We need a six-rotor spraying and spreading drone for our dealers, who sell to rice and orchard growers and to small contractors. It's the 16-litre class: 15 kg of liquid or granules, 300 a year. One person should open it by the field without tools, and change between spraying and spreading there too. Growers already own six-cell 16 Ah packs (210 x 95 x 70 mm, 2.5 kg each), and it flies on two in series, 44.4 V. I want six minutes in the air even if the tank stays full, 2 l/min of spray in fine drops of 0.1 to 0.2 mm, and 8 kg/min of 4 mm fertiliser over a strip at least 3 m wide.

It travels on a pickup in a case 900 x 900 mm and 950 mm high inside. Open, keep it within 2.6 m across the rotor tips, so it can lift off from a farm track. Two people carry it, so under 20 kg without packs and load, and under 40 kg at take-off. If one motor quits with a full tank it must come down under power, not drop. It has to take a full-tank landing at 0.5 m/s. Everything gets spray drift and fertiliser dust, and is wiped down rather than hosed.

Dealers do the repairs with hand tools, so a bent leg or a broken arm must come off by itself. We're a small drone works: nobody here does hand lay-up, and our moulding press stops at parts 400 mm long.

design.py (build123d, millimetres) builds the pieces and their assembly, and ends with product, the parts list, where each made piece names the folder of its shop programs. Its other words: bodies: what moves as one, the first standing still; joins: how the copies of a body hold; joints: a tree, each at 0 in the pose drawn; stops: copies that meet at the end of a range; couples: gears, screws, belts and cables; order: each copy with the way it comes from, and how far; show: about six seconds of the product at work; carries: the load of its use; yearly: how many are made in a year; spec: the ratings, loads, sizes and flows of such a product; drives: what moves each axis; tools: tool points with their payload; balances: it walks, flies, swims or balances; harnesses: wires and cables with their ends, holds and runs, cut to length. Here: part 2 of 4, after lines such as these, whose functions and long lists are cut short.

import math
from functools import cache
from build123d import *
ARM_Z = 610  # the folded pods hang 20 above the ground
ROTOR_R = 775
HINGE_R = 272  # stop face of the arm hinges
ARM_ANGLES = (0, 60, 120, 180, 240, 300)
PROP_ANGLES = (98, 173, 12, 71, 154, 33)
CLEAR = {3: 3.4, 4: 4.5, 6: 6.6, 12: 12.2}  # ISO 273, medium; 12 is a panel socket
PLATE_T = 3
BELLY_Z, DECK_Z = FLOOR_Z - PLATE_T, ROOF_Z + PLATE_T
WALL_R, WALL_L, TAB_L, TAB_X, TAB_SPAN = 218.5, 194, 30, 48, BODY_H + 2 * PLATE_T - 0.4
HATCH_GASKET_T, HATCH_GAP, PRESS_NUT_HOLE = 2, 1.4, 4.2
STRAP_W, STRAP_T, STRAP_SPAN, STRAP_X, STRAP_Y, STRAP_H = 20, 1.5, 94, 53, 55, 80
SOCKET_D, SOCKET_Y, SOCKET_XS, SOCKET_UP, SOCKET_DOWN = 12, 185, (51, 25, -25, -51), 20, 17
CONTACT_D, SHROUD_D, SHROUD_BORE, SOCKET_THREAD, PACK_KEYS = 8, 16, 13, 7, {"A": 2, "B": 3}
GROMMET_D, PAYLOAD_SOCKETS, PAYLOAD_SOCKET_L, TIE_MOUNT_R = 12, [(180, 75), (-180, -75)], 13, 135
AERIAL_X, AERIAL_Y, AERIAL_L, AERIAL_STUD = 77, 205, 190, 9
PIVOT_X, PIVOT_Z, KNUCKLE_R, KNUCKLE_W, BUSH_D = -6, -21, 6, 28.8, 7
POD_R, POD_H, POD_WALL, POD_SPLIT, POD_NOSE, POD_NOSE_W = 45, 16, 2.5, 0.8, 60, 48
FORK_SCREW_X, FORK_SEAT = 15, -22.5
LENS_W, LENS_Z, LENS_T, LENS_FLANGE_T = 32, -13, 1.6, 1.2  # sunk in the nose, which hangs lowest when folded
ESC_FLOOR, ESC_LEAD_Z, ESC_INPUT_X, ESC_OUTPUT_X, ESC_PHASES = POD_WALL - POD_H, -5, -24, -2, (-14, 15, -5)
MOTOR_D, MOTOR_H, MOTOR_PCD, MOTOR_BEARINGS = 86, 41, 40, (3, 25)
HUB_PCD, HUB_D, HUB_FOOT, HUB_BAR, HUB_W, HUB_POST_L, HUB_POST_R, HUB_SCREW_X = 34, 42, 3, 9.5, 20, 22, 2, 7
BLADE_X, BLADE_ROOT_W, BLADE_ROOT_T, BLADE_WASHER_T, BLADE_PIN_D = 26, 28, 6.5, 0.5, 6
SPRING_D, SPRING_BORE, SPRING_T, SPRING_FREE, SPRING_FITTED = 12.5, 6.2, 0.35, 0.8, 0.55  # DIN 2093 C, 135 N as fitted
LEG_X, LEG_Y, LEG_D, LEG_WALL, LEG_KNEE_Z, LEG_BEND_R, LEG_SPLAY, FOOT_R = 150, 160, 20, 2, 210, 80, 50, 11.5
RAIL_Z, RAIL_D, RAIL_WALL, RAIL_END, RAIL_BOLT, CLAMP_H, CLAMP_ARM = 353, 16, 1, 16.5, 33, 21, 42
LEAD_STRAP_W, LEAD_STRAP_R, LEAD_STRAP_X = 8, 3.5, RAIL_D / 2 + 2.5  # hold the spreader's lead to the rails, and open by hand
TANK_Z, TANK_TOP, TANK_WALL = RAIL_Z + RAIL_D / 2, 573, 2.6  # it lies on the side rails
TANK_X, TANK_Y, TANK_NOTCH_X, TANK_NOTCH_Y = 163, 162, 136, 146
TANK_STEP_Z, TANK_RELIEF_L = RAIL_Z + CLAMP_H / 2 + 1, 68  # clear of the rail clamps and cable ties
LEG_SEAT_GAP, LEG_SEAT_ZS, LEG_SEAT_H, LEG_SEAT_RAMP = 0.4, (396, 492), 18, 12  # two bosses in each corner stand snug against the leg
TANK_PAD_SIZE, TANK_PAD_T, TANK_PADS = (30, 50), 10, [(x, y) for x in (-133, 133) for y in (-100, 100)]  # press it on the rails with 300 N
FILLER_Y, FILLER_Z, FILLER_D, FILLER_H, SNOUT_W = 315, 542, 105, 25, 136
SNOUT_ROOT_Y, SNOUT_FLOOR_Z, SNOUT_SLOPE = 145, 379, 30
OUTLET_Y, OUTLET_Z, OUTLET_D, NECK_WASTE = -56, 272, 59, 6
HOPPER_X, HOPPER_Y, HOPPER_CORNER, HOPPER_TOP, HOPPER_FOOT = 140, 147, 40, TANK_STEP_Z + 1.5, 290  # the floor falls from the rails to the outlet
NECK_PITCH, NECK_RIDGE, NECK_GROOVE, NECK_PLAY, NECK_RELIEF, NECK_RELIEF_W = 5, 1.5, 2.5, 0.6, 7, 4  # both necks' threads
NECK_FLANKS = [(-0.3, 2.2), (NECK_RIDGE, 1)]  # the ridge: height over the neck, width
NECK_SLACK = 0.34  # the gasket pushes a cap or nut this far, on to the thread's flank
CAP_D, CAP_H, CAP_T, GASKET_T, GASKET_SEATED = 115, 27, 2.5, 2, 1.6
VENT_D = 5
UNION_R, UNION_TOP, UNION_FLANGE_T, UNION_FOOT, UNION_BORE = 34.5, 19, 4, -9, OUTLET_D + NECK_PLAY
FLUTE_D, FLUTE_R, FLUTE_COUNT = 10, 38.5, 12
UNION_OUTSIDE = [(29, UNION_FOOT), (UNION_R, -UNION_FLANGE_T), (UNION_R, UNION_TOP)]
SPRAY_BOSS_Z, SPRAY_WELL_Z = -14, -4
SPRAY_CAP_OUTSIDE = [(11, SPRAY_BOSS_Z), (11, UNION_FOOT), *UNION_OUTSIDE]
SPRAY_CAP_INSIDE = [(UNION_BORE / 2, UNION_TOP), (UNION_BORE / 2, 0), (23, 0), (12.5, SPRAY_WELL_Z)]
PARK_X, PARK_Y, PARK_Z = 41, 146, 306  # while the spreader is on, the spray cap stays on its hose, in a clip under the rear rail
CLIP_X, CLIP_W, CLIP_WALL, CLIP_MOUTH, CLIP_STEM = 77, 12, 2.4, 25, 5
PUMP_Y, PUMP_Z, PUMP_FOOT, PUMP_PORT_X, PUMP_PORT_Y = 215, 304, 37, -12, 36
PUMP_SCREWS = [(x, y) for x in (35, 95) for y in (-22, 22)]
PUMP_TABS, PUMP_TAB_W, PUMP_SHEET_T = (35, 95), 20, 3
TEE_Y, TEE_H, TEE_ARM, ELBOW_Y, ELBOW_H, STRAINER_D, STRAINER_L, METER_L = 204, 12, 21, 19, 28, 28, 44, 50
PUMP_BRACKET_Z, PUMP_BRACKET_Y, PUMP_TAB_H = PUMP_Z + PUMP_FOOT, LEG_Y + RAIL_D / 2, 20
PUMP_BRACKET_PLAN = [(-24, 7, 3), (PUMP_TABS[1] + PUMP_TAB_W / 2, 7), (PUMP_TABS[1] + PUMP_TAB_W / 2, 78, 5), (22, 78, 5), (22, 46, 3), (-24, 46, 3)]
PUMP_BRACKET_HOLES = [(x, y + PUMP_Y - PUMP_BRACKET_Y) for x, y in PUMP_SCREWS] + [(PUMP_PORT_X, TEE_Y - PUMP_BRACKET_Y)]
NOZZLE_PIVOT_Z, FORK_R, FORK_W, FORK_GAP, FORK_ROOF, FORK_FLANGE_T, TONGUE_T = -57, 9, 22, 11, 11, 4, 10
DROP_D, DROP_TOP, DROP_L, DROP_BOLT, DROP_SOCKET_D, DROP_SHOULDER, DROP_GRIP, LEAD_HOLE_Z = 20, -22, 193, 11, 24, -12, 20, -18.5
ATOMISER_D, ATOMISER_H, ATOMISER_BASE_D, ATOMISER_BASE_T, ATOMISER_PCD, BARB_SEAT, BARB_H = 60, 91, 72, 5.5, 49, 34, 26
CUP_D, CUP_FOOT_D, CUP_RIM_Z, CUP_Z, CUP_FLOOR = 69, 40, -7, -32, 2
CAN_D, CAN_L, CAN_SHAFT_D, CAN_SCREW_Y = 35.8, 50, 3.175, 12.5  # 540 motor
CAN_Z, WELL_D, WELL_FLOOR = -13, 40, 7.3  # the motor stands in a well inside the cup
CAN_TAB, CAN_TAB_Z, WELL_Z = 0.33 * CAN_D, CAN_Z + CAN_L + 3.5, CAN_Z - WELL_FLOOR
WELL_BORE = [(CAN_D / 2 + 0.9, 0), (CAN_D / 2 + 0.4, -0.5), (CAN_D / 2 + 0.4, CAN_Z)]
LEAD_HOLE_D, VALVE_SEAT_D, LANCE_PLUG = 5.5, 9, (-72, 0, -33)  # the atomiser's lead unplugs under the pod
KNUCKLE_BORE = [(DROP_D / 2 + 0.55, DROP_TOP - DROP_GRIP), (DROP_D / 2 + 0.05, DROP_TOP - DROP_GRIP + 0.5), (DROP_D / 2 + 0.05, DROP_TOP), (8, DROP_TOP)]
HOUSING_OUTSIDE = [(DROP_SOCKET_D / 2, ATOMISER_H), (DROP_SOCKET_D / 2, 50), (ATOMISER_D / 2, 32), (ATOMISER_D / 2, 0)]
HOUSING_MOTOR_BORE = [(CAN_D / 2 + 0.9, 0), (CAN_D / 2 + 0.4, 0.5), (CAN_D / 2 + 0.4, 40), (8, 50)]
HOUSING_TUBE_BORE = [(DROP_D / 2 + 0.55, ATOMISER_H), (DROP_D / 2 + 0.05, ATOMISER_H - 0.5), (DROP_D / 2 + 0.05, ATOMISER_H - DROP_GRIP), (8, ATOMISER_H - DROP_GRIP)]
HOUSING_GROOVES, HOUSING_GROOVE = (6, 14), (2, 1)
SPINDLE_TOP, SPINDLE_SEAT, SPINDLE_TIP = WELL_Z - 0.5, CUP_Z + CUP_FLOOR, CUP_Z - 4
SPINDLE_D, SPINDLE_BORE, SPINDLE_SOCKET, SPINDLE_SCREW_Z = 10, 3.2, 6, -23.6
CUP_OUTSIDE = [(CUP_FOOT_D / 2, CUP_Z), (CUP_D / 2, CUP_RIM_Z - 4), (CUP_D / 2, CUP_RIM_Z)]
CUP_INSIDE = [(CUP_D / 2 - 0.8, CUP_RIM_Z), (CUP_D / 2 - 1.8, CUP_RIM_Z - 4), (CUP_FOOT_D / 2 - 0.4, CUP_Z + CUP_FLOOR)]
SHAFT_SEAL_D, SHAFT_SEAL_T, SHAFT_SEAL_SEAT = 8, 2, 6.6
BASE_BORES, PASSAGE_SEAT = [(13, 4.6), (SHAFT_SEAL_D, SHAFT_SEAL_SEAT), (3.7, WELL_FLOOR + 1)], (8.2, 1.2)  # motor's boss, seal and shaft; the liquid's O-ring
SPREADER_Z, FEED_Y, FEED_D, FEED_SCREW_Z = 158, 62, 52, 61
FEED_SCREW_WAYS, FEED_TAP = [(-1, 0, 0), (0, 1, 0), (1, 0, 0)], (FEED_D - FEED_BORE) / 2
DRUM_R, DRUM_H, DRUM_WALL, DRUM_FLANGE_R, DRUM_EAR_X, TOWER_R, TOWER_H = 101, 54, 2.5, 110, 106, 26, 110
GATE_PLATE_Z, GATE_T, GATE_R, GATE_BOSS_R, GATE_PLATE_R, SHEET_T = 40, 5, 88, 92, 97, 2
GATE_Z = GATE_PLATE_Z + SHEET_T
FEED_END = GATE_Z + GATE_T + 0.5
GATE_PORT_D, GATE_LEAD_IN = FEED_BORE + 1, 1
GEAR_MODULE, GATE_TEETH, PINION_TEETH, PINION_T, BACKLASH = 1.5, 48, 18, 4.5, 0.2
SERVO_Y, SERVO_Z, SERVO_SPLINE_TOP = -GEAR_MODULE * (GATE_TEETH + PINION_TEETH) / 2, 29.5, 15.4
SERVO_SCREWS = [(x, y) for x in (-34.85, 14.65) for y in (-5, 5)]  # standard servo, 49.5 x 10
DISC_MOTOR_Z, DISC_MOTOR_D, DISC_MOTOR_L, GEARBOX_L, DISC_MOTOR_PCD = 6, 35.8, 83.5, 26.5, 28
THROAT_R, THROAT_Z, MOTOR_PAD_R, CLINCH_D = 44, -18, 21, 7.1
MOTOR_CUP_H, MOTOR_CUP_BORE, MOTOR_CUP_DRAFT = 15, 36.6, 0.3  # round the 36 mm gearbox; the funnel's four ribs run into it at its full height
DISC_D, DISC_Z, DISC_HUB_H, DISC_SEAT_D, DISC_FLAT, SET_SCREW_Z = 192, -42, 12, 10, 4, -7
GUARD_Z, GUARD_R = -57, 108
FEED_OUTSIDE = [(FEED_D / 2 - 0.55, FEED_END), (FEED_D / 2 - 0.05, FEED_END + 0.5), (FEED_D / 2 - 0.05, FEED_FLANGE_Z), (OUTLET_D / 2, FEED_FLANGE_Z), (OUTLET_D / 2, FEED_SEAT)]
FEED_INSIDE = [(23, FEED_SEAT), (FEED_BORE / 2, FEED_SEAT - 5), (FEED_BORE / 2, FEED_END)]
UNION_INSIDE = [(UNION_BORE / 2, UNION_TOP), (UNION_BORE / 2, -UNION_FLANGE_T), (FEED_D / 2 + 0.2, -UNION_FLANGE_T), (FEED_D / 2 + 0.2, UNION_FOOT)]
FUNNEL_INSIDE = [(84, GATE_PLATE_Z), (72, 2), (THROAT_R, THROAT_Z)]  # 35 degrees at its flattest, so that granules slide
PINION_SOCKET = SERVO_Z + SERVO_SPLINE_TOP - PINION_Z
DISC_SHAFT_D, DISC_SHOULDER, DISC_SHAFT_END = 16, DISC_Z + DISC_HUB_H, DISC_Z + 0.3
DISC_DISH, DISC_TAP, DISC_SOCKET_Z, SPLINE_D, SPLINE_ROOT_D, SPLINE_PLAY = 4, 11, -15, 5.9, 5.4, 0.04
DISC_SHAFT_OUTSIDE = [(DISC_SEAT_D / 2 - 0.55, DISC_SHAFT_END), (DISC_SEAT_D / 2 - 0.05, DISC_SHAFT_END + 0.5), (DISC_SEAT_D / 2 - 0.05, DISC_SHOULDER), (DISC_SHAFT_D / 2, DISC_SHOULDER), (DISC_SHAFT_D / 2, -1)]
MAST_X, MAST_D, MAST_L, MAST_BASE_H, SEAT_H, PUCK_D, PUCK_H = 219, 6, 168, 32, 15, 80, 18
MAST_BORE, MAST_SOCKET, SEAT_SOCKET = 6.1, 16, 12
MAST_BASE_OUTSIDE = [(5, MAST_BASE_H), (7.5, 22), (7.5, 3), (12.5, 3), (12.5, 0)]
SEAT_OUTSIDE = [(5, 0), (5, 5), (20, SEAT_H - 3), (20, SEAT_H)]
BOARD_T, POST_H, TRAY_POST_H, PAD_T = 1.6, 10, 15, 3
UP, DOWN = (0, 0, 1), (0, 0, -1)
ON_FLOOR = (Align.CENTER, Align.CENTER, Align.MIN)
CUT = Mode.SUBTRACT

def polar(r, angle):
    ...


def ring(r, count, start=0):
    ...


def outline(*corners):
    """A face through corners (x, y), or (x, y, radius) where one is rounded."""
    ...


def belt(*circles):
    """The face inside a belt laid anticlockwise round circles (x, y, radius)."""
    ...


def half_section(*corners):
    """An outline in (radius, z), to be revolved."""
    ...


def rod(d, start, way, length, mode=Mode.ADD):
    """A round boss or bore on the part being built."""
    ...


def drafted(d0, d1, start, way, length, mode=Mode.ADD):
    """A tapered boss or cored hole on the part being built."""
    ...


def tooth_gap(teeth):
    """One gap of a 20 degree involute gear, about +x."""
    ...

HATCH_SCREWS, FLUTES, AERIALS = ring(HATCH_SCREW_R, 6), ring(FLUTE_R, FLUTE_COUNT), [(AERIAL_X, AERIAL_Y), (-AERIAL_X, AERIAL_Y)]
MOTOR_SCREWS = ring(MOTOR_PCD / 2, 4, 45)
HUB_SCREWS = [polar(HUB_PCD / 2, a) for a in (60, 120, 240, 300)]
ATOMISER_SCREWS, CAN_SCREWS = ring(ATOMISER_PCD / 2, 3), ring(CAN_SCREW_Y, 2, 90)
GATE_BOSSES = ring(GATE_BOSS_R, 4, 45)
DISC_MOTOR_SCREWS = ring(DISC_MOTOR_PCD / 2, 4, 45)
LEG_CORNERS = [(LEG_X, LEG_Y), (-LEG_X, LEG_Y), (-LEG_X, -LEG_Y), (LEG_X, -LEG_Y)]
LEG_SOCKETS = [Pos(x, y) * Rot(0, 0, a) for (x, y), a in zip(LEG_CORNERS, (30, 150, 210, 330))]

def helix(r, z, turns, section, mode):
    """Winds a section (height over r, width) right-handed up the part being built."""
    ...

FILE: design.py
def neck(d, z0, z1, thread_z, inset):
    with BuildPart() as part:
        rod(d - 2 * inset, (0, 0, z0), UP, z1 - z0)
        if not inset:
            helix(d / 2, thread_z, 2, NECK_FLANKS, Mode.ADD)
    return part.part


def neck_groove(d, seat, mouth):
    """The thread that takes a neck, with its relief toward the seat."""
    r, relief = (d + NECK_PLAY) / 2, seat + math.copysign(NECK_RELIEF, mouth - seat)
    turns = math.ceil((abs(mouth - relief) + NECK_GROOVE / 2) / NECK_PITCH)
    helix(r, relief if mouth > seat else relief - turns * NECK_PITCH, turns, [(-0.5, NECK_GROOVE), (NECK_RIDGE, NECK_GROOVE)], CUT)
    rod(2 * (r + NECK_RIDGE) + 0.2, (0, 0, relief - NECK_RELIEF_W / 2), UP, NECK_RELIEF_W, CUT)


@cache
def tank_form(inset=0):
    """The tank as its mould shapes it, both necks shut; with an inset, the room inside."""
    i, low, top, half = inset, TANK_Z + inset, TANK_TOP - inset, SNOUT_W / 2 - inset
    with BuildPart() as lengthwise:  # between the legs, front to rear
        side, notch, end, blend = TANK_NOTCH_X - i, TANK_NOTCH_Y - i, TANK_Y - i, 3 + 0.4 * i
        rows = [(notch, side + blend, -i / 3), (notch + blend, side, -i), (end, side, -i)]
        loft([Plane.XZ.offset(y) * outline((-x, TANK_STEP_Z + i, 13 + more), (x, TANK_STEP_Z + i, 13 + more), (x, top - 2, 45 - i), (-x, top - 2, 45 - i))
              for y, x, more in [(-y, x, more) for y, x, more in rows[::-1]] + rows], ruled=True)
        fillet([e for e in lengthwise.edges() if abs(e.center().Y) > end - 1], 10 - i)
    with BuildPart() as relief:  # over a rail clamp
        Box(CLAMP_H + 3 + 2 * i, 2 * (TANK_RELIEF_L + i), CLAMP_H + 2 * i)
        fillet(relief.edges(), 2 + i)
    with BuildPart() as crosswise:  # between the legs, side to side
        with Locations((0, 0, low)):
            Box(2 * (TANK_X - i), 2 * (TANK_NOTCH_Y - i), top - low, align=ON_FLOOR)
        fillet(crosswise.edges(), 12 - i)
        with Locations(*[(x, y, TANK_STEP_Z + 0.5 - CLAMP_H / 2) for x, y in LEG_CORNERS]):
            add(relief.part, mode=CUT)
    with BuildPart() as seats:  # for the legs
        for z, back in ((-LEG_SEAT_RAMP, LEG_SEAT_RAMP + 1.4 * i), (0.4 * i, i), (LEG_SEAT_H - 0.4 * i, i), (LEG_SEAT_H + LEG_SEAT_RAMP, LEG_SEAT_RAMP + 1.4 * i)):
            with BuildSketch(Plane.XY.offset(z)):
                Rectangle(2 * (TANK_X - 6 - back), 2 * (TANK_Y - 4 - back))
                RegularPolygon((LEG_X + LEG_Y) / math.sqrt(2) - LEG_D / 2 - LEG_SEAT_GAP - back, 4, major_radius=False, mode=Mode.INTERSECT)
        loft(ruled=True)
    with BuildPart() as snout:
        tip = FILLER_Y + half
        extrude(Plane.XY.offset(FILLER_Z - i) * outline((-half, SNOUT_ROOT_Y), (half, SNOUT_ROOT_Y), (half, tip, half), (-half, tip, half)), TANK_Z - FILLER_Z)
        split(bisect_by=Plane((0, TANK_Y, SNOUT_FLOOR_Z), z_dir=(0, *polar(1, 90 + SNOUT_SLOPE))).offset(i))
        fillet([e for e in snout.edges() if e.center().Y > SNOUT_ROOT_Y + 1 and e.bounding_box().size.Y > 1], 10 - i)
    with BuildPart() as form:
        add([lengthwise.part, snout.part])
        fillet(next(f for f in form.faces() if f.inner_wires()).inner_wires()[0].edges(), 5 + i)
        add([crosswise.part, *[Pos(0, 0, z) * seats.part for z in LEG_SEAT_ZS]])
        with BuildSketch(Plane.XY.offset(HOPPER_TOP + 0.8 * i)):
            RectangleRounded(2 * HOPPER_X - 1.3 * i, 2 * HOPPER_Y - 1.3 * i, HOPPER_CORNER)
        with BuildSketch(Plane.XY.offset(HOPPER_FOOT + 0.6 * i)), Locations((0, OUTLET_Y)):
            RectangleRounded(OUTLET_D - 2 - 1.8 * i, OUTLET_D - 2 - 1.8 * i, OUTLET_D / 2 - 1.5 - i)
        loft(ruled=True)
        mouth = FILLER_Z + FILLER_H
        add(Pos(0, OUTLET_Y) * neck(OUTLET_D, OUTLET_Z - NECK_WASTE + i, OUTLET_Z + 30, OUTLET_Z - GASKET_SEATED + NECK_RELIEF + NECK_SLACK, i))
        add(Pos(0, FILLER_Y) * neck(FILLER_D, FILLER_Z - 10, mouth + NECK_WASTE - i, mouth + GASKET_SEATED - NECK_RELIEF - 3 * NECK_PITCH - NECK_SLACK, i))
        fillet([e for e in form.edges().filter_by(GeomType.CIRCLE) if abs(e.radius + i - FILLER_D / 2) < 0.01 and e.center().Z < FILLER_Z + 1], 1 + i)
    return form.part


def make_tank():
    with BuildPart() as tank:
        add(tank_form())
        add(tank_form(TANK_WALL), mode=CUT)
        rod(FILLER_D + 2, (0, FILLER_Y, FILLER_Z + FILLER_H), UP, NECK_WASTE, CUT)
        rod(OUTLET_D + 2, (0, OUTLET_Y, OUTLET_Z), DOWN, NECK_WASTE, CUT)
    return tank.part


def cap_moulding(bore, draft):
    """About the inside of its top."""
    r, skirt = CAP_D / 2, CAP_T - CAP_H
    with BuildPart() as cap:
        revolve(half_section((VENT_D / 2, 0), (bore / 2, 0), (bore / 2 + draft, skirt), (r, skirt), (r - 0.8, CAP_T, 3), (VENT_D / 2, CAP_T)))
        for x, y in ring(r - 0.8, 24):
            drafted(4, 2.6, (x, y, skirt), UP, CAP_H - 4)
    return cap.part


def make_filler_cap():
    with BuildPart() as cap:
        add(cap_moulding(FILLER_D + NECK_PLAY, 0))
        neck_groove(FILLER_D, 0, CAP_T - CAP_H)
    return cap.part


def neck_gasket(d):
    with BuildPart() as gasket:
        rod(d, (0, 0, 0), UP, GASKET_T)
        Hole(d / 2 - 7)
    return gasket.part


def make_cap_gasket():
    return neck_gasket(FILLER_D + NECK_PLAY + 0.6)


def make_outlet_gasket():
    return neck_gasket(UNION_BORE + 0.6)


def make_feed_tube():
    """Carries the spreader; the union nut clamps its flange on the tank's outlet, at any heading. Heights are the spreader's."""
    with BuildPart() as tube:
        revolve(half_section(*FEED_OUTSIDE, *FEED_INSIDE))
        for out in FEED_SCREW_WAYS:
            rod(3, (0, 0, FEED_SCREW_Z), out, FEED_D, CUT)
    return tube.part


def outlet_closure(*section):
    """A fluted ring that screws on the tank's outlet."""
    with BuildPart() as closure:
        revolve(half_section(*section))
        with Locations(*FLUTES):
            Hole(FLUTE_D / 2)
        neck_groove(OUTLET_D, 0, UNION_TOP)
    return closure.part


def make_union_nut():
    return outlet_closure(*UNION_OUTSIDE, *UNION_INSIDE)


def make_spray_cap():
    """Takes the spreader's place for spraying; the strainer screws into its M14 x 1.5 port."""
    return outlet_closure(*SPRAY_CAP_OUTSIDE, *SPRAY_CAP_INSIDE, (7, SPRAY_WELL_Z), (7, SPRAY_BOSS_Z))


def make_strainer_clip():
    """About the strainer's axis; its stem is saddled on the rear rail."""
    r, rail = STRAINER_D / 2, (LEG_Y - PARK_Y, RAIL_Z - PARK_Z)
    face = rail[0] - RAIL_D / 2 - CLIP_STEM
    with BuildPart() as clip:
        with BuildSketch():
            Circle(r + CLIP_WALL)
            add(outline((face, 0), (face + 9, 0), (face + 9, rail[1] + 4), (face, rail[1] + 4, 1)))
            Circle(r, mode=CUT)
            add(outline((0, -CLIP_MOUTH / 2), (0, CLIP_MOUTH / 2), (-7, CLIP_MOUTH / 2), (-2 * r, 2 * r), (-2 * r, -2 * r), (-7, -CLIP_MOUTH / 2)), mode=CUT)
            with Locations(rail):
                Circle(RAIL_D / 2, mode=CUT)
        extrude(amount=CLIP_W / 2, both=True)
        rod(CLEAR[3], (*rail, 0), (-1, 0, 0), RAIL_D, CUT)
    return clip.part


def make_tank_pad():
    with BuildPart() as pad:
        with BuildSketch():
            RectangleRounded(*TANK_PAD_SIZE, 4)
        extrude(amount=TANK_PAD_T)
    return pad.part


def make_pump_bracket():
    t = PUMP_SHEET_T
    with BuildPart() as bracket:
        extrude(outline(*PUMP_BRACKET_PLAN), t)
        for x in PUMP_TABS:
            extrude(Plane.YZ.offset(x) * outline((0, 0, 2 * t), (8, 0), (8, t), (t, t, t), (t, PUMP_TAB_H), (0, PUMP_TAB_H)), PUMP_TAB_W / 2, both=True)
            rod(CLEAR[4], (x, 0, RAIL_Z - PUMP_BRACKET_Z), (0, 1, 0), t, CUT)
        with Locations(*PUMP_BRACKET_HOLES):
            Hole(CLEAR[4] / 2)
    return bracket.part


# ---------------------------------------------------------------- nozzles

def make_nozzle_fork():
    top = FORK_SEAT - NOZZLE_PIVOT_Z
    under, end = top - FORK_FLANGE_T, FORK_SCREW_X + 6
    with BuildPart() as fork:
        with BuildSketch(Plane.XZ):
            add(outline((-FORK_R, -FORK_R, FORK_R), (FORK_R, -FORK_R, FORK_R), (FORK_R, 14, 6), (6, 20, 6), (6, under, 5.3), (end, under), (end, top),
                        (-end, top), (-end, under), (-6, under, 5.3), (-6, 20, 6), (-FORK_R, 14, 6)))
        extrude(amount=FORK_W / 2, both=True)
        Box(4 * FORK_R, FORK_GAP, 2 * FORK_ROOF, mode=CUT)
        rod(5.1, (0, -FORK_W, 0), (0, 1, 0), 2 * FORK_W, CUT)
        with GridLocations(2 * FORK_SCREW_X, 0, 2, 1):
            Hole(CLEAR[4] / 2)
    return fork.part


def make_nozzle_knuckle():
    with BuildPart() as knuckle:
        revolve(half_section((0, DROP_SHOULDER), (DROP_SOCKET_D / 2, DROP_SHOULDER), (DROP_SOCKET_D / 2, DROP_TOP - DROP_GRIP), *KNUCKLE_BORE, (8, DROP_SHOULDER - 3), (0, DROP_SHOULDER - 3)))
        with BuildSketch(Plane.XZ):  # the tongue's square corner stops it plumb
            add(outline((-FORK_R, DROP_SHOULDER), (FORK_R, DROP_SHOULDER), (FORK_R, FORK_ROOF, 1), (-FORK_R, FORK_ROOF, 12)))
        extrude(amount=TONGUE_T / 2, both=True)
        rod(5.1, (0, -TONGUE_T, 0), (0, 1, 0), 2 * TONGUE_T, CUT)
        rod(CLEAR[3], (-DROP_D, 0, DROP_TOP - DROP_BOLT), (1, 0, 0), 2 * DROP_D, CUT)
        rod(LEAD_HOLE_D, (0, 0, LEAD_HOLE_Z), (0, -1, 0), DROP_D, CUT)  # for the motor's lead
    return knuckle.part


def make_drop_tube():
    with BuildPart() as tube:
        rod(DROP_D, (0, 0, 0), DOWN, DROP_L)
        Hole(DROP_D / 2 - 1)
        rod(CLEAR[3], (-DROP_D, 0, -DROP_BOLT), (1, 0, 0), 2 * DROP_D, CUT)
        rod(CLEAR[3], (0, -DROP_D, DROP_BOLT - DROP_L), (0, 1, 0), 2 * DROP_D, CUT)
    return tube.part


def make_atomiser_housing():
    (wide, deep), r, feed = HOUSING_GROOVE, ATOMISER_D / 2, -ATOMISER_PCD / 2
    with BuildPart() as housing:
        revolve(half_section(*HOUSING_OUTSIDE, *HOUSING_MOTOR_BORE, *HOUSING_TUBE_BORE[::-1]))
        for z in HOUSING_GROOVES:
            revolve(half_section((r - deep, z), (r + 1, z), (r + 1, z + wide), (r - deep, z + wide)), mode=CUT)
        rod(VALVE_SEAT_D, (feed, 0, BARB_SEAT), UP, 20, CUT)
        rod(5, (feed, 0, BARB_SEAT), DOWN, 10, CUT)
        rod(4.2, (feed, 0, 0), UP, BARB_SEAT, CUT)  # liquid passage
        for x, y in ATOMISER_SCREWS:
            rod(3, (x, y, 0), UP, 9, CUT)
            rod(2.5, (x, y, 0), UP, 11, CUT)
        rod(CLEAR[3], (0, -DROP_D, ATOMISER_H - DROP_GRIP + DROP_BOLT), (0, 1, 0), 2 * DROP_D, CUT)
    return housing.part


def make_atomiser_base():
    r, t = ATOMISER_BASE_D / 2, ATOMISER_BASE_T
    with BuildPart() as base:
        revolve(half_section((0, WELL_Z), (WELL_D / 2, WELL_Z), (WELL_D / 2, -t), (r, -t), (r, 0), *WELL_BORE, (0, CAN_Z)))
        for d, depth in BASE_BORES:
            rod(d, (0, 0, CAN_Z), DOWN, depth, CUT)
        with Locations((-ATOMISER_PCD / 2, 0)):
            CounterBoreHole(CLEAR[3] / 2, PASSAGE_SEAT[0] / 2, PASSAGE_SEAT[1])
        with Locations(*ATOMISER_SCREWS, *CAN_SCREWS):
            Hole(CLEAR[3] / 2)
    return base.part


def make_atomiser_spindle():
    with BuildPart() as spindle:
        revolve(half_section((0, SPINDLE_TOP), (SPINDLE_D / 2, SPINDLE_TOP), (SPINDLE_D / 2, SPINDLE_SEAT), (1.5, SPINDLE_SEAT), (1.5, SPINDLE_SEAT - 1.1), (2, SPINDLE_SEAT - 1.1),
                             (2, SPINDLE_TIP + 0.5), (1.5, SPINDLE_TIP), (0, SPINDLE_TIP)))
        rod(SPINDLE_BORE, (0, 0, SPINDLE_TOP), DOWN, SPINDLE_SOCKET, CUT)
        rod(3, (0, 0, SPINDLE_SCREW_Z), (1, 0, 0), SPINDLE_D, CUT)
        rod(3, (0, 0, SPINDLE_SCREW_Z), (-1, 0, 0), SPINDLE_D, CUT)  # two set screws keep it in balance
    return spindle.part


def make_atomiser_cup():
    with BuildPart() as cup:
        revolve(half_section((0, CUP_Z), *CUP_OUTSIDE, *CUP_INSIDE, (0, CUP_Z + CUP_FLOOR)))
        Hole(2.025)
    return cup.part


# ---------------------------------------------------------------- spreader

def make_spreader_drum():
    r, h, w = DRUM_R, DRUM_H, DRUM_WALL
    with BuildPart() as drum:
        revolve(half_section((r - w, 0), (DRUM_FLANGE_R, 0), (DRUM_FLANGE_R - 0.1, w), (r, w), (r - 1, h, 3), (TOWER_R + 0.5, h, 1.5), (TOWER_R - 0.5, TOWER_H, 3),
                             (GROMMET_D / 2, TOWER_H), (GROMMET_D / 2, TOWER_H - PLATE_T), (TOWER_R - 3.2, TOWER_H - PLATE_T, 1), (TOWER_R - 2, GATE_Z),
                             (TOWER_R - 0.05, GATE_Z), (TOWER_R, FEED_END), (TOWER_R + 1.5, FEED_END), (TOWER_R + 1.6, h - w), (r - 1 - w, h - w, 1)))
        for angle in [22.5 * k for k in range(16)]:
            if angle % 180:
                gusset = [Plane.XY.offset(z) * outline((r - 1.5, -t), (x, -t), (x, t), (r - 1.5, t)) for z, x, t in ((w - 0.5, DRUM_FLANGE_R - 1, 1.1), (34, r - 0.2, 0.7))]
                loft([Rot(0, 0, angle) * face for face in gusset])
        for x in (-DRUM_EAR_X, DRUM_EAR_X):  # screw wells for the guard
            drafted(13.6, 12.4, (x, 0, 0), UP, h - 3)
            drafted(6.6, 7.8, (x, 0, w), UP, h, CUT)
            rod(CLEAR[3], (x, 0, 0), UP, w, CUT)
        drafted(FEED_D + 5.6, FEED_D + 5, (0, FEED_Y, h - 1), UP, 14)
        drafted(FEED_D + 0.3, FEED_D + 0.6, (0, FEED_Y, h - w), UP, 16, CUT)
        for out in FEED_SCREW_WAYS:
            rod(CLEAR[3], (0, FEED_Y, FEED_SCREW_Z), out, FEED_D, CUT)
        for x, y in GATE_BOSSES:
            drafted(6.4, 6.8, (x, y, GATE_Z), UP, h - w - GATE_Z + 0.5)
            rod(2.3, (x, y, GATE_Z), UP, h - w - GATE_Z, CUT)
    return drum.part


def make_spreader_funnel():
    seat, brim, bore = DISC_MOTOR_Z, DISC_MOTOR_Z + MOTOR_CUP_H, MOTOR_CUP_BORE / 2
    with BuildPart() as spider:
        for angle in (-25, 25):
            extrude(Rot(0, 0, angle) * (Plane.YZ * outline((-1.25, THROAT_Z), (1.25, THROAT_Z), (0.85, brim), (-0.85, brim))), DRUM_R, both=True)
        revolve(half_section((20, brim), (MOTOR_PAD_R + 2, brim), (74.2, seat), (73, 1.4), (THROAT_R + 1, THROAT_Z - 0.5), (MOTOR_PAD_R, seat - 3), (20, seat - 3)), mode=Mode.INTERSECT)
    with BuildPart() as funnel:
        revolve(half_section(*FUNNEL_INSIDE, (THROAT_R, THROAT_Z - 2.6), (73.8, 0.7), (85.7, GATE_PLATE_Z - 2), (GATE_PLATE_R, GATE_PLATE_Z - 2), (GATE_PLATE_R, GATE_PLATE_Z)))
        add(spider.part)
        revolve(half_section((0, seat - 3), (MOTOR_PAD_R, seat - 3), (MOTOR_PAD_R - MOTOR_CUP_DRAFT, brim), (bore + MOTOR_CUP_DRAFT, brim), (bore, seat, 0.6), (0, seat)))
        rod(22.2, (0, 0, seat), DOWN, 3, CUT)
        with Locations(*GATE_BOSSES, *DISC_MOTOR_SCREWS):
            Hole(CLEAR[3] / 2)
    return funnel.part


def make_gate_plate():
    with BuildPart() as plate:
        with BuildSketch():
            Circle(GATE_PLATE_R)
            Circle(TOWER_R - 2.5, mode=CUT)
            with Locations((0, FEED_Y)):
                Circle(GATE_PORT_D / 2 + 1, mode=CUT)
            with Locations(*GATE_BOSSES):
                Circle(CLEAR[3] / 2, mode=CUT)
            with Locations((0, SERVO_Y)):
                with Locations((-3, 0)):
                    SlotOverall(23, 15, mode=CUT)
                with Locations(*SERVO_SCREWS):
                    Circle(CLINCH_D / 2, mode=CUT)
        extrude(amount=SHEET_T)
    return plate.part


def make_gate():
    with BuildPart() as gate:
        with BuildSketch() as plan:
            add(outline((-26, -26), (GATE_R, -26), (GATE_R, GATE_R), (-26, GATE_R)))  # lies under the feed tube from shut to open
            Circle(GATE_R - 0.5, mode=Mode.INTERSECT)
            Circle(GEAR_MODULE * (GATE_TEETH / 2 + 1))
            fillet([v for v in plan.vertices() if abs(v.Y) > 1], 4)
            Circle(TOWER_R + 0.15, mode=CUT)
            for k in range(-2, 15):
                add(Rot(0, 0, 270 - k * 360 / GATE_TEETH) * tooth_gap(GATE_TEETH), mode=CUT)
        extrude(amount=GATE_T)
        with Locations((FEED_Y, 0, GATE_T)):
            CounterSinkHole(GATE_PORT_D / 2, GATE_PORT_D / 2 + GATE_LEAD_IN, counter_sink_angle=90)
    return gate.part


def servo_spline(play=0):
    """The 25-tooth spline of a standard servo."""
    return outline(*[polar(((SPLINE_ROOT_D if k % 2 else SPLINE_D) + play) / 2, k * 360 / 50) for k in range(50)])


def make_gate_pinion():
    with BuildPart() as pinion:
        with BuildSketch():
            Circle(GEAR_MODULE * (PINION_TEETH / 2 + 1))
            for k in range(PINION_TEETH):
                add(Rot(0, 0, (k + 0.5) * 360 / PINION_TEETH) * tooth_gap(PINION_TEETH), mode=CUT)
        extrude(amount=PINION_T)
        extrude(servo_spline(SPLINE_PLAY), PINION_SOCKET, mode=CUT)
        Hole(CLEAR[3] / 2)
    return pinion.part


def make_disc_shaft():
    with BuildPart() as shaft:
        revolve(half_section((0, DISC_SHAFT_END), *DISC_SHAFT_OUTSIDE, (0, -1)))
        with Locations((0, DISC_FLAT + 1.95, DISC_Z)):
            Box(DISC_SEAT_D, 4, DISC_HUB_H, align=ON_FLOOR, mode=CUT)
        rod(8.05, (0, 0, 0), DOWN, -DISC_SOCKET_Z, CUT)
        rod(4, (0, 0, DISC_SHAFT_END), UP, DISC_TAP, CUT)
        rod(3.3, (0, 0, DISC_SHAFT_END), UP, DISC_TAP + 2, CUT)
        rod(4, (0, 0, SET_SCREW_Z), (0, 1, 0), DISC_SHAFT_D, CUT)
    return shaft.part


def make_spreader_disc():
    r, dish = DISC_D / 2, DISC_DISH
    with BuildPart() as disc:
        revolve(half_section((0, 0), (20, 0), (r, dish), (r - 0.1, dish + 2.5), (20, 2.5), (8, 2.5, 1), (7.7, DISC_HUB_H), (0, DISC_HUB_H)))
        for angle in range(0, 360, 60):  # throwing vanes
            vane = [Plane.YZ.offset(x) * outline((-1, z), (1, z), (0.7, top), (-0.7, top)) for x, z, top in ((7, 0.5, DISC_HUB_H - 0.5), (r - 6, dish + 0.5, dish + 4.5))]
            loft([Rot(0, 0, angle) * face for face in vane])
        with BuildSketch():
            Circle(DISC_SEAT_D / 2)
            with Locations((0, DISC_FLAT + 2)):
                Rectangle(DISC_SEAT_D, 4, mode=CUT)
        extrude(amount=DISC_HUB_H, mode=CUT)
    return disc.part


def make_spreader_guard():
    r, h = GUARD_R, -GUARD_Z
    with BuildPart() as guard:
        revolve(half_section((r - 18, 0), (r, 0), (r - 0.2, 8), (r - 2.4, 8), (r - 2.6, 2.5), (r - 17.9, 2.5)))
        with BuildSketch(), PolarLocations(r - 9, 12, 15):
            SlotOverall(26, 6, rotation=90)
        extrude(amount=3, mode=CUT)
        for x in (-DRUM_EAR_X, DRUM_EAR_X):
            drafted(12, 9, (x, 0, 0), UP, h)
            drafted(7.4, 5, (x, 0, 0), UP, h - 12, CUT)
            rod(2.3, (x, 0, 0), UP, h, CUT)
    return guard.part

# ---------------------------------------------------------------- antenna masts


def make_mast_base():
    with BuildPart() as base:
        revolve(half_section((0, MAST_BASE_H), *MAST_BASE_OUTSIDE, (0, 0)))
        rod(MAST_BORE, (0, 0, MAST_BASE_H), DOWN, MAST_SOCKET, CUT)
        rod(4, (0, 0, 0), UP, 9, CUT)
        rod(3.3, (0, 0, 0), UP, 11, CUT)
    return base.part


def make_mast():
    with BuildPart() as mast:
        rod(MAST_D, (0, 0, 0), UP, MAST_L)
        chamfer(mast.edges().filter_by(GeomType.CIRCLE), 0.5)
    return mast.part


def make_antenna_seat():
    with BuildPart() as seat:
        revolve(half_section((0, 0), *SEAT_OUTSIDE, (0, SEAT_H)))
        rod(MAST_BORE, (0, 0, 0), UP, SEAT_SOCKET, CUT)
    return seat.part


# ---------------------------------------------------------------- bought parts

def hexagon(across_flats, z, height, mode=Mode.ADD):
    extrude(Plane.XY.offset(z) * outline(*ring(across_flats / math.sqrt(3), 6)), height, mode=mode)


def shank(d, length):
    return [(0, -length), (0.39 * d, -length), (d / 2, 0.12 * d - length)]


@cache
def make_cap_screw(d, length):  # ISO 4762
    r, key = {3: (2.75, 2.5), 4: (3.5, 3), 5: (4.25, 4)}[d]
    with BuildPart() as screw:
        revolve(half_section(*shank(d, length), (d / 2, 0), (r, 0), (r, 0.9 * d), (r - 0.1 * d, d), (0, d)))
        hexagon(key, 0.45 * d, d, CUT)
    return screw.part


@cache
def make_button_screw(d, length):  # ISO 7380
    with BuildPart() as screw:
        revolve(half_section(*shank(d, length), (d / 2, 0), (0.95 * d, 0), (0.95 * d, 0.08 * d), (0.75 * d, 0.42 * d, 0.7 * d), (0.4 * d, 0.55 * d), (0, 0.55 * d)))
        hexagon({3: 2, 4: 2.5}[d], 0.2 * d, d, CUT)
    return screw.part


@cache
def make_countersunk_screw(length):  # ISO 10642, M3
    with BuildPart() as screw:
        revolve(half_section(*shank(3, length), (1.5, -1.86), (3.36, 0), (0, 0)))
        hexagon(2, -1.5, 2, CUT)
    return screw.part


@cache
def make_tapping_screw(length):  # 2.9, pan head
    with BuildPart() as screw:
        revolve(half_section((0, -length), (0.3, -length), (1.45, 2.3 - length), (1.45, 0), (2.75, 0), (2.75, 2.4, 1.1), (0, 2.4)))
        with Locations((0, 0, 2.4)):
            Box(3, 0.7, 2.6, mode=CUT)
            Box(0.7, 3, 2.6, mode=CUT)
    return screw.part


@cache
def make_lock_nut(d):  # ISO 10511
    flats, body, height = {3: (5.5, 2.4, 4), 4: (7, 3.2, 5), 5: (8, 4.7, 6.2)}[d]
    with BuildPart() as nut:
        hexagon(flats, 0, body)
        drafted(0.94 * flats, 0.8 * flats, (0, 0, body), UP, height - body)
        Hole(d / 2)
    return nut.part


def make_dome_nut():  # DIN 1587, M4
    with BuildPart() as nut:
        hexagon(7, 0, 3.2)
        revolve(half_section((0, 3.2), (3.3, 3.2), (3.3, 8, 3.1), (0, 8)))
        rod(4, (0, 0, 0), UP, 4.8, CUT)
    return nut.part


def make_set_screw(d, length):  # ISO 4026
    with BuildPart() as screw:
        revolve(half_section(*shank(d, length), (d / 2, 0), (0, 0)))
        hexagon(d / 2, -0.4 * length, d, CUT)
    return screw.part


@cache
def make_shoulder_screw(d, length, thread_l, head_h):
    """About the shoulder's end; the thread is one size under the shoulder."""
    r = d / 2 - 0.015
    with BuildPart() as screw:
        revolve(half_section(*shank(d - 1, thread_l), ((d - 1) / 2, 0), (r, 0), (r, length), (d / 2 + 2, length), (d / 2 + 2, length + head_h, 1), (0, length + head_h)))
        hexagon(d / 2, length + head_h - 2, 2, CUT)
    return screw.part


@cache
def make_washer(bore, d, t):
    with BuildPart() as washer:
        rod(d, (0, 0, 0), UP, t)
        Hole(bore / 2)
    return washer.part


def make_disc_spring():  # unloaded
    with BuildPart() as spring:
        revolve(half_section((SPRING_D / 2, 0), (SPRING_D / 2, SPRING_T), (SPRING_BORE / 2, SPRING_FREE), (SPRING_BORE / 2, SPRING_FREE - SPRING_T)))
    return spring.part


def make_o_ring(bore, cord):
    with BuildPart() as seal:
        Torus((bore + cord) / 2, cord / 2)
    return seal.part


def make_pivot_bush():
    with BuildPart() as bush:
        revolve(half_section((2.52, 1), (5.5, 1), (5.5, 0), (BUSH_D / 2 + 0.035, 0), (BUSH_D / 2 + 0.035, -3.5), (BUSH_D / 2 - 0.3, -4), (2.52, -4)))
    return bush.part


def make_grommet():
    with BuildPart() as grommet:
        with Locations((0, 0, 1), (0, 0, -PLATE_T - 1)):
            Cylinder(8, 2)
        fillet(grommet.edges(), 0.8)
        rod(GROMMET_D, (0, 0, 0), DOWN, PLATE_T)
        Hole(4)
        fillet(grommet.edges().filter_by(GeomType.CIRCLE).filter_by(lambda e: abs(e.radius - 4) < 0.01), 0.4)
    return grommet.part


def snap_bush(hole, wall, bore):
    """A rubber bush, tight in its hole, with a flange on z = 0 and a bead behind the wall."""
    r = hole / 2 + 0.15
    with BuildPart() as bush:
        revolve(half_section((bore / 2, 0.8), (r + 1.1, 0.8, 0.5), (r + 1.1, 0), (r, 0), (r, -wall), (r + 0.3, -wall), (r - 0.4, -wall - 1.2), (bore / 2, -wall - 1.2)))
    return bush.part


def make_vent_valve():
    with BuildPart() as valve:
        add(snap_bush(VENT_D, CAP_T, 2.6))
        rod(4.2, (0, 0, -CAP_T - 1.2), DOWN, 5)
        for side in (-1, 1):  # the bill
            extrude(Plane.YZ * outline((side * 2.2, -CAP_T - 3), (side * 0.6, -CAP_T - 6.2), (side * 2.2, -CAP_T - 6.2)), 3, both=True, mode=CUT)
        rod(2.6, (0, 0, 0), DOWN, CAP_T + 3.5, CUT)
        Box(2.4, 0.3, 20, mode=CUT)
    return valve.part


def make_tie_mount():
    with BuildPart() as mount:
        Box(19, 19, 1.5, align=ON_FLOOR)
        Box(8, 6, 4.2, align=ON_FLOOR)
        with Locations((0, 0, 1.5)):
            Box(4, 6, 1.5, align=ON_FLOOR, mode=CUT)
    return mount.part


def make_board_post():
    with BuildPart() as post:
        hexagon(5.5, 0, POST_H)
        Hole(1.5)
    return post.part


def make_tray_post():
    with BuildPart() as post:
        hexagon(5.5, 0, TRAY_POST_H)
        rod(3, (0, 0, 0), DOWN, 6)
        rod(3, (0, 0, TRAY_POST_H), DOWN, 7, CUT)
    return post.part


def make_clinch_standoff():
    with BuildPart() as post:
        rod(CLINCH_D, (0, 0, 0), UP, 10)
        Hole(2)
    return post.part


def make_press_nut():
    with BuildPart() as nut:
        rod(5.6, (0, 0, 0), UP, 1.5)
        rod(PRESS_NUT_HOLE + 0.06, (0, 0, 0), DOWN, 1.5)
        Hole(1.5)
    return nut.part


def make_panel_nut():
    with BuildPart() as nut:
        hexagon(15, 0, 3)
        Hole(SOCKET_D / 2)
    return nut.part


def make_aerial_nut():  # ISO 4035 M6
    with BuildPart() as nut:
        hexagon(10, 0, 3)
        Hole(3)
    return nut.part


def make_shaft_seal():
    """Its lip faces the cup, and the hollow behind it is packed with grease."""
    r, lip, t = SHAFT_SEAL_D / 2 + 0.08, CAN_SHAFT_D / 2 - 0.05, SHAFT_SEAL_T
    with BuildPart() as seal:
        revolve(half_section((r, 0), (r, t), (lip + 0.6, t), (lip, 0.6), (lip + 0.5, 0.3), (lip + 1.1, t - 0.7), (r - 0.8, t - 0.7), (r - 0.8, 0)))
    return seal.part


def make_foot():
    with BuildPart() as foot:
        revolve(half_section((0, 0), (LEG_D / 2 - 0.25, 0), (LEG_D / 2 - 0.25, 14), (FOOT_R, 14), (FOOT_R, -FOOT_R, FOOT_R), (0, -FOOT_R)))
    return foot.part


def stator_teeth():
    with BuildSketch(Plane.XY.offset(10)) as teeth:
        with PolarLocations(31.5, 36):
            Rectangle(14, 3)
    return teeth.sketch


def make_motor_stator():
    low, high = MOTOR_BEARINGS
    with BuildPart() as stator:
        revolve(half_section((12, 0), (MOTOR_D / 2 - 1, 0), (MOTOR_D / 2 - 1, 2.5), (25, 2.5), (25, 28), (22, 28), (22, 9), (15, 9), (15, high + 6),
                             (12, high + 6), (12, high), (10.5, high), (10.5, low + 6), (12, low + 6)))
        extrude(stator_teeth(), 18)
        for x, y in MOTOR_SCREWS:
            rod(4, (x, y, 0), UP, 8.5, CUT)
    return stator.part


def make_motor_winding():
    with BuildPart() as winding:
        revolve(half_section((26, 7), (36.5, 7), (36.5, 31), (26, 31)))
        extrude(stator_teeth(), 18, mode=CUT)
    return winding.part


def make_motor_rotor():
    r, h = MOTOR_D / 2, MOTOR_H
    with BuildPart() as rotor:
        revolve(half_section((0, 0.8), (5.98, 0.8), (5.98, 1.9), (5.5, 1.9), (5.5, 2.9), (5.98, 2.9), (5.98, 31.1), (7.5, 31.1), (7.5, 32.5), (r - 1.8, 32.5), (r - 1.8, 3.2), (r, 3.2),
                             (r, 34), (r - 1, 35), (22, 35), (22, 37.5), (r, 37.5), (r, 38.7), (r - 5, h), (2.98, h), (2.98, h + 3), (0, h + 3)))
        with Locations((0, 0, 10)), PolarLocations(r - 2.8, 40):  # magnets
            Box(2.4, 4.8, 18, align=ON_FLOOR)
        with Locations((0, 0, 35)), PolarLocations(31, 12):  # fan
            Box(20, 1.5, 2.5, align=ON_FLOOR)
        for x, y in ring(30, 6, 15):
            rod(10, (x, y, 32), UP, 3, CUT)
        for x, y in HUB_SCREWS:
            rod(3, (x, y, h), DOWN, 6.5, CUT)
    return rotor.part


def make_speed_controller():
    with BuildPart() as esc:
        extrude(Plane.XY.offset(ESC_FLOOR) * outline((-30, -20, 3), (24, -20), (36, -15), (55, -15), (55, 15), (36, 15), (24, 20), (-30, 20, 3)), 4)
        with Locations(((ESC_INPUT_X + ESC_OUTPUT_X) / 2, 0, ESC_FLOOR)):  # potted bridge and terminals
            Box(ESC_OUTPUT_X - ESC_INPUT_X, 30, 13, align=ON_FLOOR)
        for y in (-14, 14):  # capacitors
            rod(10, (2, y, ESC_FLOOR + 8.5), (1, 0, 0), 20)
        with Locations((53.5, 0, ESC_FLOOR)):  # lamp strip
            Box(1.6, 28, 11.5, align=ON_FLOOR)
        with Locations(*[(54.6, y, (LENS_Z - POD_SPLIT) / 2) for y in (-10, 0, 10)]):
            Box(1, 5, 5)
    return esc.part


def make_battery_strap():
    x, t, h = (STRAP_SPAN + STRAP_T) / 2, STRAP_T, STRAP_H
    with BuildPart() as strap:
        with BuildSketch(Plane.XZ):
            add(outline((-x, -t, 2), (x, -t, 2), (x, 32, 30), (x - 14, h - 8, 28), (-6, h + 3, 40), (6 - x, h - 16, 28), (-x, 28, 40)))
            offset(amount=-t, mode=CUT)
        extrude(amount=STRAP_W / 2, both=True)
        with Locations((x + 1, 0, 18)):  # buckle
            Box(4, STRAP_W + 6, 12)
    return strap.part


def make_lead_strap():
    """About the axis of its rail, closed round the rail and the spreader's lead."""
    with BuildPart() as strap:
        with BuildSketch():
            add(belt((0, 0, RAIL_D / 2 + STRAP_T), (LEAD_STRAP_X, 0, LEAD_STRAP_R + STRAP_T)))
            add(belt((0, 0, RAIL_D / 2), (LEAD_STRAP_X, 0, LEAD_STRAP_R)), mode=CUT)
        extrude(amount=LEAD_STRAP_W / 2, both=True)
    return strap.part


def make_battery_socket(pack, plus):
    """Plus is a shrouded pin and minus a socket, and each pack's pair has its own keys: no pack goes in reversed, or across the series link."""
    r, contact, shroud, bore = SOCKET_D / 2, CONTACT_D / 2, SHROUD_D / 2, SHROUD_BORE / 2
    inside = [(bore, 2), (contact, 2), (contact, SOCKET_UP - 6, 1.5), (0, SOCKET_UP - 6)] if plus else [(bore, 10), (contact, 10), (contact, -4), (0, -4)]
    with BuildPart() as socket:
        revolve(half_section((0, -SOCKET_DOWN), (contact, -SOCKET_DOWN), (contact, -SOCKET_THREAD), (r, -SOCKET_THREAD), (r, 0), (shroud, 0), (shroud, SOCKET_UP, 1), (bore, SOCKET_UP), *inside))
        with Locations((0, 0, 10)), PolarLocations(bore, PACK_KEYS[pack]):
            Box(2, 2, SOCKET_UP - 10.5, align=ON_FLOOR)
    return socket.part


def make_payload_socket(depth):
    with BuildPart() as socket:
        hexagon(16, 0, 3)
        rod(14, (0, 0, 0), UP, PAYLOAD_SOCKET_L)
        rod(SOCKET_D, (0, 0, 0), DOWN, SOCKET_THREAD)
        rod(SOCKET_D, (0, 0, PAYLOAD_SOCKET_L), DOWN, depth, CUT)
        rod(8, (0, 0, 0), UP, PAYLOAD_SOCKET_L)
    return socket.part


def make_aerial():
    with BuildPart() as aerial:
        revolve(half_section((0, -AERIAL_STUD), (3, -AERIAL_STUD), (3, 0), (6.5, 0), (6.5, 24), (5.5, 25), (6.5, 26), (6, 100, 20), (4.2, 125, 20), (3.6, AERIAL_L, 3), (0, AERIAL_L)))
    return aerial.part


def gh_socket(x, y, z, facing, pins):
    """The mouth of a JST GH socket in a case."""
    with Locations(Location((x, y, z), (0, 0, facing))):
        Box(6.4, 1.25 * pins + 1.5, 4.5, mode=CUT)


def cased_unit(size, ports=()):
    with BuildPart() as unit:
        with BuildSketch():
            RectangleRounded(*size[:2], 3)
        extrude(amount=size[2])
        chamfer(unit.edges().group_by(Axis.Z)[-1], 1)
        for x, y, facing, pins in ports:
            gh_socket(x, y, size[2] / 2, facing, pins)
    return unit.part


def make_status_lamp():
    with BuildPart() as lamp:
        add(cased_unit((28, 30, 9)))
        drafted(9, 6, (0, 0, 9), UP, 1.5)
    return lamp.part


def make_gnss_antenna():
    r = PUCK_D / 2
    with BuildPart() as puck:
        revolve(half_section((0, 0), (r - 2, 0, 3), (r, 7, 4), (r - 4, 13, 6), (r - 10, 15), (r - 10, 14), (r - 11, 14), (r - 11, 16.5), (r - 18, PUCK_H, 20), (0, PUCK_H)))  # the crown stands in a seam
        extrude(Plane.XY.offset(13) * outline((-4, 20 - r), (0, 8 - r, 0.5), (4, 20 - r)), PUCK_H - 12.5)  # heading mark
    return puck.part


def make_pump_body():
    with BuildPart() as pump:
        rod(62, (20, 0, 0), (1, 0, 0), 96)
        chamfer(pump.edges().filter_by(GeomType.CIRCLE).sort_by(Axis.X)[-1], 6)
        with BuildSketch(Plane.YZ.offset(20)):
            RectangleRounded(63, 63, 12)
        extrude(amount=8)
        with Locations((65, 0, 26)):
            Box(76, 56, 5, align=ON_FLOOR)
        for x, y in PUMP_SCREWS:
            rod(12, (x, y, 30), UP, PUMP_FOOT - 30)
            rod(4, (x, y, PUMP_FOOT), DOWN, 9, CUT)
        rod(36, (20, 0, 0), (1, 0, 0), 80, CUT)
        rod(8.06, (100, 0, 0), (1, 0, 0), 10, CUT)
    return pump.part


def make_pump_head():
    with BuildPart() as head:
        with BuildSketch(Plane.YZ.offset(20)):
            RectangleRounded(60, 60, 12)
        extrude(amount=-62)
        for y, z in ring(33, 4, 45):
            rod(10, (-44, y, z), (1, 0, 0), 64)
            drafted(7, 5, (-44, y, z), (-1, 0, 0), 2.5)  # the head's screws
        rod(22, (PUMP_PORT_X, -PUMP_PORT_Y, 0), (0, 1, 0), 2 * PUMP_PORT_Y)
        rod(8, (PUMP_PORT_X, -PUMP_PORT_Y, 0), (0, 1, 0), 2 * PUMP_PORT_Y, CUT)  # valves and diaphragm
        for side in (-1, 1):
            rod(14, (PUMP_PORT_X, side * PUMP_PORT_Y, 0), (0, -side, 0), 10, CUT)
        rod(36, (20, 0, 0), (-1, 0, 0), 14, CUT)
        rod(8.06, (6, 0, 0), (-1, 0, 0), 6, CUT)
    return head.part


def make_pump_end_cover():
    with BuildPart() as cover:
        with BuildSketch(Plane.YZ.offset(-42)):
            RectangleRounded(34, 40, 8)
        extrude(amount=-23)
        chamfer(cover.edges().group_by(Axis.X)[0], 2)
    return cover.part


def make_pump_rotor():
    with BuildPart() as rotor:
        rod(8, (0.1, 0, 0), (1, 0, 0), 109.8)
        rod(35, (40, 0, 0), (1, 0, 0), 55)
        rod(26, (9, 0, 2), (1, 0, 0), 8)
    return rotor.part


def make_pump_elbow():
    with BuildPart() as elbow:
        rod(14, (0, -8, 0), (0, 1, 0), 8)
        rod(18, (0, 0, 0), (0, 1, 0), 28)
        rod(15, (0, ELBOW_Y, 0), UP, ELBOW_H - 3)
        rod(13, (0, ELBOW_Y, 0), UP, ELBOW_H)
        rod(7, (0, -8, 0), (0, 1, 0), ELBOW_Y + 12, CUT)
        rod(6, (0, ELBOW_Y, 0), UP, ELBOW_H, CUT)
    return elbow.part


def make_suction_elbow():
    with BuildPart() as elbow:
        rod(14, (0, 0, 0), DOWN, 8)
        rod(20, (0, 0, 0), UP, ELBOW_Y + 10)
        rod(19, (0, 0, ELBOW_Y), (-1, 0, 0), ELBOW_H - 3)
        rod(17, (0, 0, ELBOW_Y), (-1, 0, 0), ELBOW_H)
        rod(9, (0, 0, -8), UP, ELBOW_Y + 13, CUT)
        rod(8, (0, 0, ELBOW_Y), (-1, 0, 0), ELBOW_H, CUT)
    return elbow.part


def make_tee():
    with BuildPart() as tee:
        rod(12, (0, 0, -TEE_H), UP, TEE_H)
        for way in ((1, 0, 0), (-1, 0, 0), UP):
            rod(14 if way == UP else 15, (0, 0, 0), way, TEE_ARM - 3)
            rod(12, (0, 0, 0), way, TEE_ARM)
        rod(6, (-TEE_ARM, 0, 0), (1, 0, 0), 2 * TEE_ARM, CUT)
        rod(5.5, (0, 0, 0), UP, TEE_ARM, CUT)
        rod(4, (0, 0, -TEE_H), UP, 9, CUT)
    return tee.part


def make_strainer():
    with BuildPart() as strainer:
        revolve(half_section((4, -7), (7, -7), (7, 0), (9, 0), (9, 10), (STRAINER_D / 2, 12), (STRAINER_D / 2, STRAINER_L - 4), (10, STRAINER_L), (7, STRAINER_L), (7, STRAINER_L - 10), (11, STRAINER_L - 11), (11, 14), (4, 12)))
    return strainer.part


def make_flow_meter():
    with BuildPart() as meter:
        rod(14, (0, 0, -8), UP, 8)
        rod(18, (0, 0, 0), UP, METER_L)
        rod(36, (-11, 0, METER_L / 2), (1, 0, 0), 26)
        rod(26, (15, 0, METER_L / 2), (-1, 0, 0), 1, CUT)
        for y, z in ring(18, 4, 45):  # the lid's screw lugs
            rod(6, (7, y, METER_L / 2 + z), (1, 0, 0), 8)
            rod(4, (15, y, METER_L / 2 + z), (1, 0, 0), 1.2)
        Hole(4)
    return meter.part


def make_anti_drip_valve():  # stops the tank siphoning through the idle pump
    with BuildPart() as valve:
        revolve(half_section((0, -7), (2.5, -7), (2.5, 0), (3.4, 0), (3.4, 5), (4, 5), (4, 15, 1), (2.6, 15), (2.6, 18), (3.2, 18), (2.6, 22), (3.2, 22), (2.4, BARB_H), (0, BARB_H)))
        hexagon(7, 0, 5)
        Hole(1.5)
    return valve.part


def make_atomiser_motor():
    with BuildPart() as motor:
        rod(CAN_D, (0, 0, 0), DOWN, CAN_L - 7)
        fillet(motor.faces().sort_by(Axis.Z)[-1].edges(), 0.9)
        rod(CAN_D - 1, (0, 0, -CAN_L), UP, 7)
        rod(12.95, (0, 0, 4.5), DOWN, CAN_L + 7.5)
        Cylinder(CAN_SHAFT_D / 2 + 0.02, 11, mode=CUT)
        with Locations((-CAN_TAB, 0, -CAN_L - 6), (CAN_TAB, 0, -CAN_L - 6)):
            Box(0.4, 0.1 * CAN_D, 6, align=ON_FLOOR)
        for x in (-CAN_SCREW_Y, CAN_SCREW_Y):
            rod(3, (x, 0, 0), DOWN, 3, CUT)
        with Locations((0, -CAN_D / 2, -12), (0, CAN_D / 2, -12)):  # cooling windows
            Box(0.35 * CAN_D, 4, 12, mode=CUT)
    return motor.part


def make_atomiser_motor_shaft():
    with BuildPart() as shaft:
        rod(CAN_SHAFT_D, (0, 0, 13), DOWN, 18.4)
        chamfer(shaft.edges().group_by(Axis.Z)[-1], 0.2)
    return shaft.part


def make_disc_gearbox():
    with BuildPart() as gearbox:
        rod(36, (0, 0, 0), DOWN, GEARBOX_L)
        chamfer(gearbox.edges().filter_by(GeomType.CIRCLE), 0.4)
        with BuildSketch(Plane.XY.offset(-8), Plane.XY.offset(2 - GEARBOX_L)):
            Circle(18)
            Circle(17.6, mode=CUT)
        extrude(amount=0.5, mode=CUT)
        rod(22, (0, 0, 0), UP, 2.5)
        for x, y in DISC_MOTOR_SCREWS:
            rod(3, (x, y, 0), DOWN, 7, CUT)
        Cylinder(4.1, 14, mode=CUT)
    return gearbox.part


def make_disc_motor():
    end, can = -DISC_MOTOR_L, DISC_MOTOR_L - GEARBOX_L
    with BuildPart() as motor:
        rod(DISC_MOTOR_D, (0, 0, end), UP, can)
        fillet(motor.edges().group_by(Axis.Z)[0], 0.03 * DISC_MOTOR_D)
        rod(DISC_MOTOR_D + 0.16, (0, 0, end + 0.15 * can), UP, 0.6 * can)
        rod(0.32 * DISC_MOTOR_D, (0, 0, end), DOWN, 2)
        with Locations((0, 0, end - 2.5)), GridLocations(0.66 * DISC_MOTOR_D, 0, 2, 1):
            Box(0.5, 0.09 * DISC_MOTOR_D, 7)
    return motor.part


def make_disc_motor_shaft():
    with BuildPart() as shaft:
        rod(8, (0, 0, -7), UP, 27)
        chamfer(shaft.edges().group_by(Axis.Z)[-1], 0.4)
        with Locations((4, 0, 5)):
            Box(2, 8, 15, align=ON_FLOOR, mode=CUT)
    return shaft.part


def make_gate_servo():
    with BuildPart() as servo:
        with Locations((-10.1, 0, -26.7)):
            Box(40.4, 20, 36.7, align=ON_FLOOR)
        with Locations((-10.1, 0, 0)):
            Box(54.5, 20, 2.5, align=ON_FLOOR)
        rod(13, (0, 0, 10), UP, 1.6)
        rod(10, (-8, 0, 10), UP, 1.6)
        rod(6, (0, 0, 9.6), UP, 2, CUT)
        with Locations(*SERVO_SCREWS):
            Hole(2.2)
    return servo.part


def make_gate_servo_output():
    with BuildPart() as output:
        rod(SPLINE_ROOT_D - 0.1, (0, 0, 9.6), UP, 2.4)
        extrude(Pos(0, 0, 12) * Rot(0, 0, 90) * servo_spline(), SERVO_SPLINE_TOP - 12)
        rod(3, (0, 0, SERVO_SPLINE_TOP), DOWN, 5, CUT)
    return output.part


# ---------------------------------------------------------------- places

def facing(x, y, z, way):
    """The place of a screw, nut or washer whose own z points this way."""
    return Location(Plane((x, y, z), z_dir=way))


def on(frames, *places):
    return [frame * place for frame in frames for place in places]


def spot(frame, x=0, y=0, z=0):
    return [round(v, 3) for v in (frame * Pos(x, y, z)).position]


def way(frame, x, y, z):
    return [round(v, 6) for v in (frame * Pos(x, y, z)).position - frame.position]


RIGHT, LEFT, BACK, FRONT = (1, 0, 0), (-1, 0, 0), (0, 1, 0), (0, -1, 0)
UPRIGHT, SHAFT_DOWN = Rot(90, 0, 0), Location(Plane((0, 0, 0), BACK, DOWN))
HINGES = [Rot(0, 0, a) * Pos(HINGE_R, 0, ARM_Z) for a in ARM_ANGLES]
PODS = [Rot(0, 0, a) * Pos(ROTOR_R, 0, ARM_Z) for a in ARM_ANGLES]
MOTORS = on(PODS, Pos(0, 0, POD_H))
HUBS = [motor * Pos(0, 0, MOTOR_H) * Rot(0, 0, prop - arm) for motor, prop, arm in zip(MOTORS, PROP_ANGLES, ARM_ANGLES)]
BLADE_PIVOTS = [Rot(0, 0, a) * Pos(BLADE_X, 0, HUB_BAR) for a in (0, 180)]
BLADE_SEATS = on(BLADE_PIVOTS, Pos(0, 0, BLADE_WASHER_T + BLADE_ROOT_T / 2))
WALLS = [Rot(0, 0, a) * Pos(0, WALL_R + PLATE_T / 2, ARM_Z) * UPRIGHT for a in range(0, 360, 60)]
ANTENNA_WALLS = [WALLS[4] * Rot(0, 0, 180), WALLS[2]]
LEGS = [Pos(x, y, 0) * Rot(0, 0, a) for (x, y), a in zip(LEG_CORNERS, (45, 135, 225, 315))]
SOCKETS = [Pos(0, 0, BELLY_Z) * socket for socket in LEG_SOCKETS]
CLAMPS = on(LEGS, Pos(0, 0, RAIL_Z))
RAIL_BOLTS = [Rot(0, 0, a) * facing(RAIL_BOLT, side * CLAMP_H / 2, 0, (0, side, 0)) for a, side in ((135, -1), (225, 1))]
